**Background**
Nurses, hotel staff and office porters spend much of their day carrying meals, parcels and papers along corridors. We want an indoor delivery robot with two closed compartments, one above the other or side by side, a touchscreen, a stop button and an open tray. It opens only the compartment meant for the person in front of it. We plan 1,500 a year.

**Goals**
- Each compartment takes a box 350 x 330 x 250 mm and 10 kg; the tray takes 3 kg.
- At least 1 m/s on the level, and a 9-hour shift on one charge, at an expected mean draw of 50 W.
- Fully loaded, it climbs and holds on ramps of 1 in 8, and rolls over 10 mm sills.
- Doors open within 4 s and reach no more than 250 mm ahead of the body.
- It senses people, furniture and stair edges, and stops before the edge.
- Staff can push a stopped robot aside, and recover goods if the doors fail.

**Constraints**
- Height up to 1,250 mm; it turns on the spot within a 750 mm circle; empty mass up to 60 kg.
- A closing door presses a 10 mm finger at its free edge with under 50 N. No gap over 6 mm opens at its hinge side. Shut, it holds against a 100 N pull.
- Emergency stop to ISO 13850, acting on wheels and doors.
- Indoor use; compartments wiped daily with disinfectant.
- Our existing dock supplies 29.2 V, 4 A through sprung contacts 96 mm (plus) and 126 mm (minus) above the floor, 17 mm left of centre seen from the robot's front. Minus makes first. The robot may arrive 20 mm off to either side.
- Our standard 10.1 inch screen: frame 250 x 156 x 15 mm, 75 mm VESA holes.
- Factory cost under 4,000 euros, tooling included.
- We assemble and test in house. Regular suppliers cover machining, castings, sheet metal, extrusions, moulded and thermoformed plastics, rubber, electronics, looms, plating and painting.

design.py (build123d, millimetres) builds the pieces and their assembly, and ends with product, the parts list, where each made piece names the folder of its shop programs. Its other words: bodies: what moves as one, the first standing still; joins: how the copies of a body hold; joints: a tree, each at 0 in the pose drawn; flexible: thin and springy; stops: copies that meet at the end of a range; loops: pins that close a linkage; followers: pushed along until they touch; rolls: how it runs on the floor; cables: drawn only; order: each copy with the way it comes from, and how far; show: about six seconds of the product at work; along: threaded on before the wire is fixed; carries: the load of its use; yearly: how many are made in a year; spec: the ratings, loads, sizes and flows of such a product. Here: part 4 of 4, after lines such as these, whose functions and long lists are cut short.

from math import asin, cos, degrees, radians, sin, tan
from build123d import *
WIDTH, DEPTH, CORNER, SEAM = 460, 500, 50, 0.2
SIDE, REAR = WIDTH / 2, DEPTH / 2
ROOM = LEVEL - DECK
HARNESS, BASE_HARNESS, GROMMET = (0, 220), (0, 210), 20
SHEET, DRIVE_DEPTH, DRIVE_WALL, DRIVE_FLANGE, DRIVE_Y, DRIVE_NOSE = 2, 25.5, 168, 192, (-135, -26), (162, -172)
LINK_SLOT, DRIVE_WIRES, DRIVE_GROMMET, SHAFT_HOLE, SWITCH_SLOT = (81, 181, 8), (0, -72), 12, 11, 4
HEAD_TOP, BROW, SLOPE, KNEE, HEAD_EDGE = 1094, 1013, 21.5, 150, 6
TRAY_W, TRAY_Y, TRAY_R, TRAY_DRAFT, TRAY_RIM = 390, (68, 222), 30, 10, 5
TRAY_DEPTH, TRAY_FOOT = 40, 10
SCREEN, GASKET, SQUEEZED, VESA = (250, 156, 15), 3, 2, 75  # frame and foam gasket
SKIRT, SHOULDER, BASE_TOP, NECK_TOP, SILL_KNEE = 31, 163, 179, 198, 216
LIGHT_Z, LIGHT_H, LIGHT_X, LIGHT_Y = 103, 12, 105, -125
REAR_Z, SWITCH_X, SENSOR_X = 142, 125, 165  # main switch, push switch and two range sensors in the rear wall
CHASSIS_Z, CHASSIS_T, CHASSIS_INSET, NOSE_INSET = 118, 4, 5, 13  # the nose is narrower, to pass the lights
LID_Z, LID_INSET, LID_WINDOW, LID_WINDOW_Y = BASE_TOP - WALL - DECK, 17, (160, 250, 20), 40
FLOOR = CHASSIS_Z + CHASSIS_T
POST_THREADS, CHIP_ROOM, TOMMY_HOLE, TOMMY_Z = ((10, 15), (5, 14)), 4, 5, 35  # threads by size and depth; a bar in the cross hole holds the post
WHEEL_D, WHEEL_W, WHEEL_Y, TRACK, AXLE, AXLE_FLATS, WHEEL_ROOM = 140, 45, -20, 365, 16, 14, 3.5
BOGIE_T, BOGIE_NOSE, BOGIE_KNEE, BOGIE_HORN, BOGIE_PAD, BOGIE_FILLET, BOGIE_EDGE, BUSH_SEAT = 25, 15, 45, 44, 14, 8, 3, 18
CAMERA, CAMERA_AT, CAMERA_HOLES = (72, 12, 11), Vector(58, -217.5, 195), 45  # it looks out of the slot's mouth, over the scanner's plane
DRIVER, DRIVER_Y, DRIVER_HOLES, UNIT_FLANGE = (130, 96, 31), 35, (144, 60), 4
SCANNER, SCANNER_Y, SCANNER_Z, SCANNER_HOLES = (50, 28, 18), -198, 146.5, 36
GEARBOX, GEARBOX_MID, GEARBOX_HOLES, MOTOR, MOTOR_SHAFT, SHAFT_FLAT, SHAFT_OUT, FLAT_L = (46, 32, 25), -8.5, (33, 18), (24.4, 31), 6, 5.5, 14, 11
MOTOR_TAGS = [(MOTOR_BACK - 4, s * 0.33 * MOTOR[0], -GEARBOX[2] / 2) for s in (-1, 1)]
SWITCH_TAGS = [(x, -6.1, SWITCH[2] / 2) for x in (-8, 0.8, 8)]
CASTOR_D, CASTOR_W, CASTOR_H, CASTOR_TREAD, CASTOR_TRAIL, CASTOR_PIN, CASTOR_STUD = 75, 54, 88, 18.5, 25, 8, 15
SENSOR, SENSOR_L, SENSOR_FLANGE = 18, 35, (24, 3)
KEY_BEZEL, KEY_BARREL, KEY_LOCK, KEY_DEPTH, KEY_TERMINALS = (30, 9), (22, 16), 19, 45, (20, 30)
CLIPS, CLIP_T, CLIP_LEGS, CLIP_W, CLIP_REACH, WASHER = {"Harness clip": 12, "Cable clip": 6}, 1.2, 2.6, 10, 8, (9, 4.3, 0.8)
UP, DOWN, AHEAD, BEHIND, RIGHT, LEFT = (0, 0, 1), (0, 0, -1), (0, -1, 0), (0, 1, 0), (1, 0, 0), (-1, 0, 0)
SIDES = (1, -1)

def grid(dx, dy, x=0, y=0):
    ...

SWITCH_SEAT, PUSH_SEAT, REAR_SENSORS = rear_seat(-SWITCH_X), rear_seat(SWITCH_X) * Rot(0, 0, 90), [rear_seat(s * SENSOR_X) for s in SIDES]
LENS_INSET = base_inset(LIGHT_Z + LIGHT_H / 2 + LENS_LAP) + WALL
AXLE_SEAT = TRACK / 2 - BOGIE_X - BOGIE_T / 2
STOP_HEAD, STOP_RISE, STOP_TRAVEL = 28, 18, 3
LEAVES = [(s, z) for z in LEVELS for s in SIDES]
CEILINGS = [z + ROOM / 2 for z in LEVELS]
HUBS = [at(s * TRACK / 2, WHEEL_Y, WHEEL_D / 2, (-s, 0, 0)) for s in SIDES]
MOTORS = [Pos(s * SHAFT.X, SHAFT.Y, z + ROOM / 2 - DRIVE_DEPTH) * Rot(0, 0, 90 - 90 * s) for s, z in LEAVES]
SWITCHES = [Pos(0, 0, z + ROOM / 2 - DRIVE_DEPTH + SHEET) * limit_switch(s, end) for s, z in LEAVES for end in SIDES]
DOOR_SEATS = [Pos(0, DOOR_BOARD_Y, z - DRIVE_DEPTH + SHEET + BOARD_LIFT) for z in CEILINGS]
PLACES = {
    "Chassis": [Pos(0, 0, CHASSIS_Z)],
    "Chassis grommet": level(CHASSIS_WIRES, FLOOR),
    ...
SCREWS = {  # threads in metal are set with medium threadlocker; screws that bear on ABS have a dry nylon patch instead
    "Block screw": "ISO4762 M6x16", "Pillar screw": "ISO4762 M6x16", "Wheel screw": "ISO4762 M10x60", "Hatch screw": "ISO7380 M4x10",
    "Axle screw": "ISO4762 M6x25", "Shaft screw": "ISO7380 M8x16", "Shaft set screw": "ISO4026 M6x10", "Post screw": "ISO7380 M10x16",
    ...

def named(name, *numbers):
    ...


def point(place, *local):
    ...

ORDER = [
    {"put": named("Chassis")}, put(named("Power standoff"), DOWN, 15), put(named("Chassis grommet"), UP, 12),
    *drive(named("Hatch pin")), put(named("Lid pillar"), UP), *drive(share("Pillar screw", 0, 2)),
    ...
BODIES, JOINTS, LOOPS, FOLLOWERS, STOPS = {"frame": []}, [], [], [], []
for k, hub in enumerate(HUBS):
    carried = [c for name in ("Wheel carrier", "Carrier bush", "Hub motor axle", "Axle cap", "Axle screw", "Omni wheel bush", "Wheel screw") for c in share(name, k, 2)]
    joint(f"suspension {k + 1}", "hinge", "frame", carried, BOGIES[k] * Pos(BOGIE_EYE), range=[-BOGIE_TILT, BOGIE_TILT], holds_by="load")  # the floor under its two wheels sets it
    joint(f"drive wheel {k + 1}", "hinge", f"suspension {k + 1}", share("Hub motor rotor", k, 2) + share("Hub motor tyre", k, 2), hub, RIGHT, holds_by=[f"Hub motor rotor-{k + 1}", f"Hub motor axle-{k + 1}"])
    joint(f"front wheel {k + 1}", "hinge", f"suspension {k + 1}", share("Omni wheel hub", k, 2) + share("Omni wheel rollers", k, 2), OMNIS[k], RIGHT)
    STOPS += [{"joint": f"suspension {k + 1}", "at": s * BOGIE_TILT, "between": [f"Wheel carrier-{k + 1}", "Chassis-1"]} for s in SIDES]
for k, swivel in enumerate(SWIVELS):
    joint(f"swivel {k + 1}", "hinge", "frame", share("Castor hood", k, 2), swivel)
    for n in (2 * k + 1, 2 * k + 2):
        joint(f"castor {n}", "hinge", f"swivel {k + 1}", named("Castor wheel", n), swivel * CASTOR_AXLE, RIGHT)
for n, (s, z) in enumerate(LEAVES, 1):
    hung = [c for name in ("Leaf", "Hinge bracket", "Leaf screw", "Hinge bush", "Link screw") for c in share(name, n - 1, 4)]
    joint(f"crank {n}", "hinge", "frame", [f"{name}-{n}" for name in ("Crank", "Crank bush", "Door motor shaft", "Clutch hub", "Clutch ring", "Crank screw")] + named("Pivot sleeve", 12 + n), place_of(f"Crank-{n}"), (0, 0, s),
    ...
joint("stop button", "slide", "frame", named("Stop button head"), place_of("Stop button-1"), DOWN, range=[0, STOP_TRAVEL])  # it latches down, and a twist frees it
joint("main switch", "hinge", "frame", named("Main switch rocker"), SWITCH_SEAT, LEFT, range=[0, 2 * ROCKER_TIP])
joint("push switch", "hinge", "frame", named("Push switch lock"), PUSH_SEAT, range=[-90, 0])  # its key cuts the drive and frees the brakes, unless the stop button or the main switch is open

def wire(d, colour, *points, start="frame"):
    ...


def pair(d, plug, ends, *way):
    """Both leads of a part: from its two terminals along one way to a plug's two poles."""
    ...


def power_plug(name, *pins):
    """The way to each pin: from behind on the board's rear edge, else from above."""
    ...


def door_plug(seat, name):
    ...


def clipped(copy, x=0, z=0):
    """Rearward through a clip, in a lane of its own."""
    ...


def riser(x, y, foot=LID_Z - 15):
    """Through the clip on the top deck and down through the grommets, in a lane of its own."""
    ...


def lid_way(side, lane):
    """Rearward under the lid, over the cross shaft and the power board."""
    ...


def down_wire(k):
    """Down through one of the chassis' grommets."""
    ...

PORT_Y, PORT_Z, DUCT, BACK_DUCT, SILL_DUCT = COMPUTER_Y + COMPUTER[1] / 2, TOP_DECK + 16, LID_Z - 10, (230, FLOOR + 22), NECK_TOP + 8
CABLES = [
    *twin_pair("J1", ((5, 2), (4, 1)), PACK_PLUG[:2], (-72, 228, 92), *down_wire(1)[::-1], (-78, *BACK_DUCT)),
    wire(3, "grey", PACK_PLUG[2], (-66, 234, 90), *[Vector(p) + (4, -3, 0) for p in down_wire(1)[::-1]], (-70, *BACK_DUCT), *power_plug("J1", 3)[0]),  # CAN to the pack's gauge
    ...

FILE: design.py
for k, (s, hub) in enumerate(zip(SIDES, HUBS)):  # each side of the base; a sensor's 12 V and CAN cores are drawn as one cable
    port, drop = (s * DRIVER[0] / 2, DRIVER_Y, FLOOR + 16), [(s * 4, BASE_HARNESS[1] - 4, z) for z in (SILL_DUCT, NECK_TOP - 8, LID_Z - 12)]
    loop = [(s * 70, WHEEL_Y - 6, WHEEL_D / 2 + 2), (s * 22, WHEEL_Y - 16, WHEEL_D / 2 + 14), *[Vector(p) + (s * 4, -2, 0) for p in down_wire(0)[::-1]]]
    CABLES += [
        wire(6, "black", point(hub, 0, 0, AXLE_SEAT + BOGIE_T + 3), *loop, (s * 35, -44, FLOOR + 22), (s * 80, -46, FLOOR + 8), *clipped(f"Cable clip-{5 + k}"), (s * 88, 24, FLOOR + 12), port, start=f"suspension {k + 1}"),  # phases, encoder and brake
        wire(3, "black", port, (s * 78, 60, FLOOR + 18), (s * 72, 96, FLOOR + 20), (80, 108, FLOOR + 24), *power_plug("J7", 1 + k)[0]),  # the brake's two cores go on to the power board
        *[wire(4, "grey", *[point(eye, 0, 0, -SENSOR_L - out) for out in (0, 8)], (s * 60, 140, SILL_DUCT), (s * 14, 190, SILL_KNEE), *drop, (25, *BACK_DUCT), *power_plug("J6", 8 + k)[0]) for eye in PLACES["Cliff sensor"][k::2]],
        wire(4, "grey", point(REAR_SENSORS[k], 0, 0, -SENSOR_L), (s * 158, 197, REAR_Z + 8), (s * 104, 194, DUCT - 2), (s * 70, 232, DUCT - 8), *power_plug("J6", 8 + k)[0]),
        *pair(1.2, power_plug("J6", 6 + k, 1), [(s * (SIDE - LENS_INSET - 5), LIGHT_Y, LIGHT_Z + t * 3) for t in SIDES], (s * 221, -116, LIGHT_Z + 6), (s * 221, -116, FLOOR + 10), (s * 190, -128, DUCT), (s * 100, -140, DUCT), *lid_way(s, -1.4), (s * 50, 228, DUCT - 10))]
for k, (s, z, seat) in enumerate(zip(SIDES, CEILINGS, DOOR_SEATS)):  # to each door board: RS-485 from the computer, and 12 V that the stop button cuts; two cores are drawn as one
    way, lane = [(0, 185, z - 22), (0, -40, z - 12)], riser(1 + 2.5 * k, -4.5 + k)
    CABLES += [
        wire(2.5, "grey", (5 * s, PORT_Y, PORT_Z), (4 * s, 174, PORT_Z - 4), *[p for p in lane if Vector(p).Z >= z - 12], *way, *door_plug(seat, "J1")[1]),
        wire(2.5, "red", *power_plug("J3", 10)[0][::-1], (50, *BACK_DUCT), *[Vector(p) + (0, 2.5, 0) for p in lane[::-1] if Vector(p).Z < z - 30], (0, HARNESS[1] - 4, z - 45), *way, *door_plug(seat, "J1")[0])]
for k, (s, z) in enumerate(LEAVES):
    seat, plate = DOOR_SEATS[k // 2], z + ROOM / 2 - DRIVE_DEPTH
    tags = [point(MOTORS[k], x - 3, y, up) for x, y, up in MOTOR_TAGS]
    CABLES += pair(1.2, door_plug(seat, "J2" if s > 0 else "J3"), tags, (s * 14, -85, plate - 13), (s * 1.5, DRIVE_WIRES[1], plate - 4), (s * 1.5, DRIVE_WIRES[1], plate + 6))
    for switch, name, way in zip(SWITCHES[2 * k:], ("J4", "J5") if s > 0 else ("J6", "J7"), ([(40, -52), (46, -95)], [(128, -171), (60, -160)])):
        CABLES += pair(1, door_plug(seat, name), [point(switch, x, y - 2.5, up) for x, y, up in SWITCH_TAGS[:2]], *[(s * x, y, plate + 6) for x, y in way])


def made(material, finish, *names):
    return {name: {"folder": name.lower().replace(" ", "_"), "material": material, "finish": finish} for name in names}


def unit(bought, material, finish, grams, *threads):
    return {"bought": bought, "material": material, "finish": finish, "grams": grams, "threads": list(threads)}


def thread(d, pitch, z0, z1, places=((0, 0),), male=False):
    return [{"male": male, "d": d, "pitch": pitch, "from": [x, y, z0], "to": [x, y, z1]} for x, y in places]


HUB_MOTOR = "hub motor wheel 140 mm, 24 V 100 W, 160 rpm, 6 N m, 12 N m peak, with encoder and spring-applied 5 N m brake"
OMNI = "double omni wheel 100 x 38, 16 free polyurethane rollers, ball bearings on a bush for M10, 40 kg"
CASTOR = "twin-wheel equipment castor 75, M10 x 15, ball bearings, polyurethane tread, 70 kg"
RANGE_SENSOR = "time-of-flight range sensor M18, 12 V 0.3 W, 20 to 1300 mm, CAN"
DOOR_MOTOR = "worm gear motor 12 V 10 rpm, 1 N m, 46 x 32, shaft 6 mm"
LIMIT_SWITCH = "subminiature microswitch with lever, roller, 20 x 10, 5 A, solder"
TOUCHSCREEN = "open-frame touchscreen 10.1 inch, 12 V 6 W, VESA 75"
STOP_BUTTON = "emergency stop button 16 mm, 28 mm head, twist release, 2 NC"
ROCKER = "round rocker switch, hole 23, on-off, 16 A 250 V"
KEY_SWITCH = "key switch for a 22.3 hole, 1 NO + 1 NC, 10 A, key captive when turned"
GX16 = "GX aviation connector, 16 mm panel socket, 2 pins, 125 V, 7 A"
WHITE = "white plastic"

product = {
    "name": "Indoor delivery robot",
    "yearly": 1500,
    "pieces": {
        **made("ABS", WHITE, "Head shell", "Base shell", "Hatch", "Sill", "Door strip", "Side panel", "Belt", "Rear panel", "Liner", "Liner lid", "Contact carrier"),
        **made("ABS", "#666868 plastic", "Leaf"),
        **made("acrylic", "#e8e8ea plastic", "Light lens"),
        **made("rubber EPDM", "black rubber", "Socket cap"),
        **made("foam", "black foam", "Screen gasket", "Battery pad"),
        **made("mild steel S235", "black paint", "Chassis"),
        **made("mild steel S235", "zinc steel", "Hinge bracket", "Link", "Axle cap"),
        **made("aluminium 5052-H32", "white paint", "Bottom deck", "Middle deck", "Top deck"),

        **made("aluminium 5052-H32", "black paint", "Base lid"),
        **made("aluminium 5052-H32", "aluminium", "Drive bracket", "Screen bracket", "Scanner hanger", "Battery tray", "Battery clamp", "Door stop", "Cliff bracket", "Camera bracket"),
        **made("aluminium 6063-T6", "aluminium", "Upright"),
        **made("aluminium 6061-T6", "aluminium", "Wheel carrier", "Pivot block", "Lid pillar", "Crank", "Head post"),
        **made("free-cutting steel 11SMnPb30", "blackened steel", "Spacer post"),
        **made("stainless steel 303", "stainless steel", "Cross shaft", "Pivot sleeve", "Clutch hub"),
        **made("brass C360", "nickel", "Charging bar"),
        **made("FR4", "green", "Power board", "Door board"),
        **{name: {"bought": size} for name, size in SCREWS.items()},
        "Pivot nut": {"bought": "ISO10511 M4"}, "Speaker nut": {"bought": "ISO10511 M3"}, "Switch nut": {"bought": "ISO4032 M2"},
        "Clip washer": {"bought": "ISO7089 M4"}, "Door stop washer": {"bought": "ISO7089 M4"}, "Head insert": {"bought": "INSERT M4x6"},
        "Power standoff": {"bought": "STANDOFF M3x10"}, "Door standoff": {"bought": "STANDOFF M3x8"}, "Crank stop": {"bought": "STANDOFF M3x8"},
        **{name: unit(f"nylon P-clip {d} mm, 10 wide, M4, black", "pa6", "black plastic", 0.8) | {"flexible": True} for name, d in CLIPS.items()},
        "Carrier bush": unit("flanged composite bush 16 x 18 x 12, flange 24", "mild steel strip with sintered bronze and PTFE lining", "tin-plated steel", 6.3),
        "Shaft washer": unit("large or penny washer ISO7093 M8, 24 x 2, zinc steel", "mild steel", "zinc steel", 6.2),
        "Clutch ring": unit("tolerance ring 10 x 11.5 x 6, slips at 1.5 N m", "stainless spring steel 301", "stainless steel", 0.3),
        **dict.fromkeys(("Hinge bush", "Link bush", "Crank bush"), unit("flanged plain bush 8 x 10 x 5.5, flange 15, plastic", "filled pa6 with solid lubricant", "dark grey plastic", 0.4)),
        "Grommet": unit("nylon snap bushing for a 20 mm hole, 5 mm panel", "pa6", "black plastic", 1),
        "Chassis grommet": unit("nylon snap bushing for a 20 mm hole, 4 mm panel", "pa6", "black plastic", 1),
        "Drive grommet": unit("nylon snap bushing for a 12 mm hole, 2 mm panel", "pa6", "black plastic", 0.4),
        "Castor spacer": unit("male-female hexagon spacer M10 x 30 + 15, 17 across flats, steel", "steel", "zinc steel", 56, *thread(10, 1.5, 0, CASTOR_STUD, male=True),
                              *thread(10, 1.5, CASTOR_H - CHASSIS_Z, CASTOR_H - CHASSIS_Z + CASTOR_STUD + CHIP_ROOM)),
        "Castor stem": unit(CASTOR, "zinc steel", "zinc steel", 30, *thread(10, 1.5, 0, CASTOR_STUD, male=True)),
        "Castor hood": unit(CASTOR, "pa6", "black plastic", 90), "Castor wheel": unit(CASTOR, "polyurethane", "black rubber", 70),
        "Omni wheel hub": unit(OMNI, "pa6", "black plastic", 170), "Omni wheel rollers": unit(OMNI, "polyurethane", "black rubber", 95), "Omni wheel bush": unit(OMNI, "steel", "zinc steel", 40),
        "Hatch pin": unit("shoulder screw 5 x 3.5, M4, 12.9", "alloy steel 12.9", "blackened steel", 2.9, *thread(4, 0.7, -6, 0, male=True)),
        "Hub motor axle": unit(HUB_MOTOR, "steel", "steel", 1400), "Hub motor rotor": unit(HUB_MOTOR, "aluminium", "black paint", 900), "Hub motor tyre": unit(HUB_MOTOR, "rubber", "black rubber", 250),
        "Battery": unit("LiFePO4 battery pack 25.6 V 20 Ah, with protection board, thermistor, CAN gauge, socket and pull handle", "ABS", "black plastic", 4600),
        "Motor driver": unit("two-channel hub motor driver 24 V, 2 x 10 A, CAN", "aluminium", "black paint", 430),
        "Computer": unit("fanless robot computer 12 V 12 W, with radio, inertial sensor, audio amplifier, CAN, two RS-485 ports, digital inputs and outputs and a 12 V outlet", "aluminium", "black paint", 600),
        "Scanner": unit("2D laser scanner 5 V 2 W, 25 m, USB", "PC", "black plastic", 130, *thread(3, 0.5, 0, 6, grid(SCANNER_HOLES, SCANNER_HOLES))),
        **dict.fromkeys(("Cliff sensor", "Rear sensor"), unit(RANGE_SENSOR, "pbt", "black plastic", 18, *thread(SENSOR, 1, -SENSOR_L, 0, male=True))),
        "Sensor nut": unit("panel nut M18 x 1, 24 across flats, nylon", "pa6", "black plastic", 1.2, *thread(SENSOR, 1, 0, 4)),
        "Depth camera": unit("slim stereo depth camera 72 x 12 x 11, 5 V 2 W, 87 x 58 degrees, USB", "aluminium", "black paint", 20, *thread(3, 0.5, 0, 6, [(s * CAMERA_HOLES / 2, 0) for s in SIDES])),
        "LED strip": unit("LED strip in clear PVC jacket 12 V 1.5 W, white", "PVC", "white", 9),
        "Charging socket": unit(GX16, "zinc alloy", "black", 12, *thread(16, 1, 0, 11.5, male=True)), "Socket nut": unit(GX16, "brass", "black", 1.4, *thread(16, 1, 2, 4)),
        "Main switch": unit(ROCKER, "pa6", "black plastic", 6), "Main switch rocker": unit(ROCKER, "pc", "black plastic", 2.5),
        "Push switch": unit(KEY_SWITCH, "pa6", "black plastic", 12, *thread(KEY_BARREL[0], 1.5, -KEY_BARREL[1], -2, male=True)), "Push switch lock": unit(KEY_SWITCH, "zinc alloy", "chrome", 14),
        "Push switch nut": unit(KEY_SWITCH, "pa6", "grey plastic", 2.5, *thread(KEY_BARREL[0], 1.5, 0, 5)), "Push switch contacts": unit(KEY_SWITCH, "pa6", "grey plastic", 31),
        "Door motor": unit(DOOR_MOTOR, "zinc alloy", "zinc alloy", 95, *thread(3, 0.5, 0, -5, grid(*GEARBOX_HOLES, GEARBOX_MID))), "Door motor shaft": unit(DOOR_MOTOR, "steel", "steel", 9),
        "Door motor can": unit(DOOR_MOTOR, "nickel steel", "nickel", 52), "Door motor tags": unit(DOOR_MOTOR, "brass", "brass", 0.2), "Limit switch tags": unit(LIMIT_SWITCH, "brass", "brass", 0.3),
        "Limit switch": unit(LIMIT_SWITCH, "pbt", "black plastic", 1.3), "Limit switch lever": unit(LIMIT_SWITCH, "stainless steel 301", "stainless steel", 0.3),
        "Touchscreen": unit(TOUCHSCREEN, "steel", "black paint", 550, *thread(4, 0.7, 0, 8, grid(VESA, VESA))), "Touchscreen glass": unit(TOUCHSCREEN, "glass", "#2f3f55 plastic", 150),
        "Speaker": unit("closed-back loudspeaker 52 x 52 x 32, 4 ohm, 5 W", "zinc steel", "black paint", 106),
        "Stop button": unit(STOP_BUTTON, "pa6", "black plastic", 10, *thread(16, 1, -12, 0, male=True)), "Stop button head": unit(STOP_BUTTON, "pa6", "#d0281e plastic", 6),
        "Stop button nut": unit(STOP_BUTTON, "pa6", "grey plastic", 1.5, *thread(16, 1, 0, 4)),
    },
    "bodies": BODIES,
    "joins": [
        # Bushes and seats are drawn at their nominal size; a bush is sold oversize for its reamed H7 seat
        *[[bush, f"Wheel carrier-{k // 2 + 1}", "press"] for k, bush in enumerate(named("Carrier bush"))],
        *[[bush, f"Hinge bracket-{k // 2 + 1}", "press"] for k, bush in enumerate(named("Hinge bush"))],
        *[[bush, f"{name}-{k % 4 + 1}", "press"] for name in ("Link", "Crank") for k, bush in enumerate(named(f"{name} bush"))],
        *[[f"Clutch ring-{n}", f"{name}-{n}", "press"] for name in ("Crank", "Clutch hub") for n in (1, 2, 3, 4)],
        # Retaining compound keeps the hub from hammering on the shaft's flat
        *[[f"Clutch hub-{n}", f"Door motor shaft-{n}", "glue"] for n in (1, 2, 3, 4)],
        # Standoffs clinch themselves into the sheet, and the knurled inserts are melted into their bosses
        *[[post, f"Drive bracket-{k // 4 + 1}", "press"] for name in ("Door standoff", "Crank stop") for k, post in enumerate(named(name))],
        *[[post, "Chassis-1", "press"] for post in named("Power standoff")], *[[insert, "Head shell-1", "press"] for insert in named("Head insert")],
        *[[f"Light lens-{n}", other, "glue"] for n in (1, 2) for other in ("Base shell-1", f"LED strip-{n}")],
        *[[bush, plate, "snap"] for bush, plate in zip(named("Grommet") + named("Drive grommet"), ["Base lid-1", "Bottom deck-1", "Middle deck-1", "Top deck-1"] + named("Drive bracket"))],
        *[[bush, "Chassis-1", "snap"] for bush in named("Chassis grommet")], ["Main switch-1", "Base shell-1", "snap"],
        # The contact carrier and the liners' lids are solvent-welded, and both foams are self-adhesive
        ["Contact carrier-1", "Base shell-1", "glue"], ["Screen gasket-1", "Head shell-1", "glue"], ["Battery pad-1", "Battery tray-1", "glue"], *[[lid, "Rear panel-1", "glue"] for lid in named("Liner lid")],
    ],
    "joints": JOINTS, "loops": LOOPS, "followers": FOLLOWERS, "stops": STOPS,
    "rolls": {"along": list(AHEAD), "wheels": [[f"drive wheel {n}", f"Hub motor tyre-{n}"] for n in (1, 2)] + [[f"front wheel {n}", f"Omni wheel rollers-{n}"] for n in (1, 2)]
              + [[f"castor {n}", f"Castor wheel-{n}"] for n in (1, 2, 3, 4)]},
    "cables": CABLES,
    "order": ORDER,
    "show": [
        {"light": True, "seconds": 0.3}, {"move": {"roll": 400}, "seconds": 1.5}, {"move": {"crank 3": 180, "crank 4": 180}, "seconds": 1.5},
        {"move": {"crank 1": 180, "crank 2": 180}, "seconds": 1.5}, {"move": {f"crank {n}": 0 for n in (1, 2, 3, 4)}, "seconds": 1.5}, {"move": {"stop button": STOP_TRAVEL}, "seconds": 0.3},
    ],
    "carries": [{"on": [liner], "newtons": 100} for liner in named("Liner")],

    "spec": {
        "size": [WIDTH, None, HEAD_TOP + STOP_RISE], "grams": 54500, "volts": 25.6, "watts": 50, "run_hours": 9, "mates": [["Screen bracket-1", "VESA 75"]],
        "work": [{"drive": f"crank {n}", "by": "motor", "out": f"leaf {n}", "travel": 90, "newtons": 400, "rated": 870} for n in (1, 2, 3, 4)],  # at the door board's limit of 0.27 A
        "loads": [{"on": "Head shell-1", "newtons": 30, "way": list(DOWN), "at": [0, sum(TRAY_Y) / 2, HEAD_TOP - TRAY_DEPTH]}],
    },
}
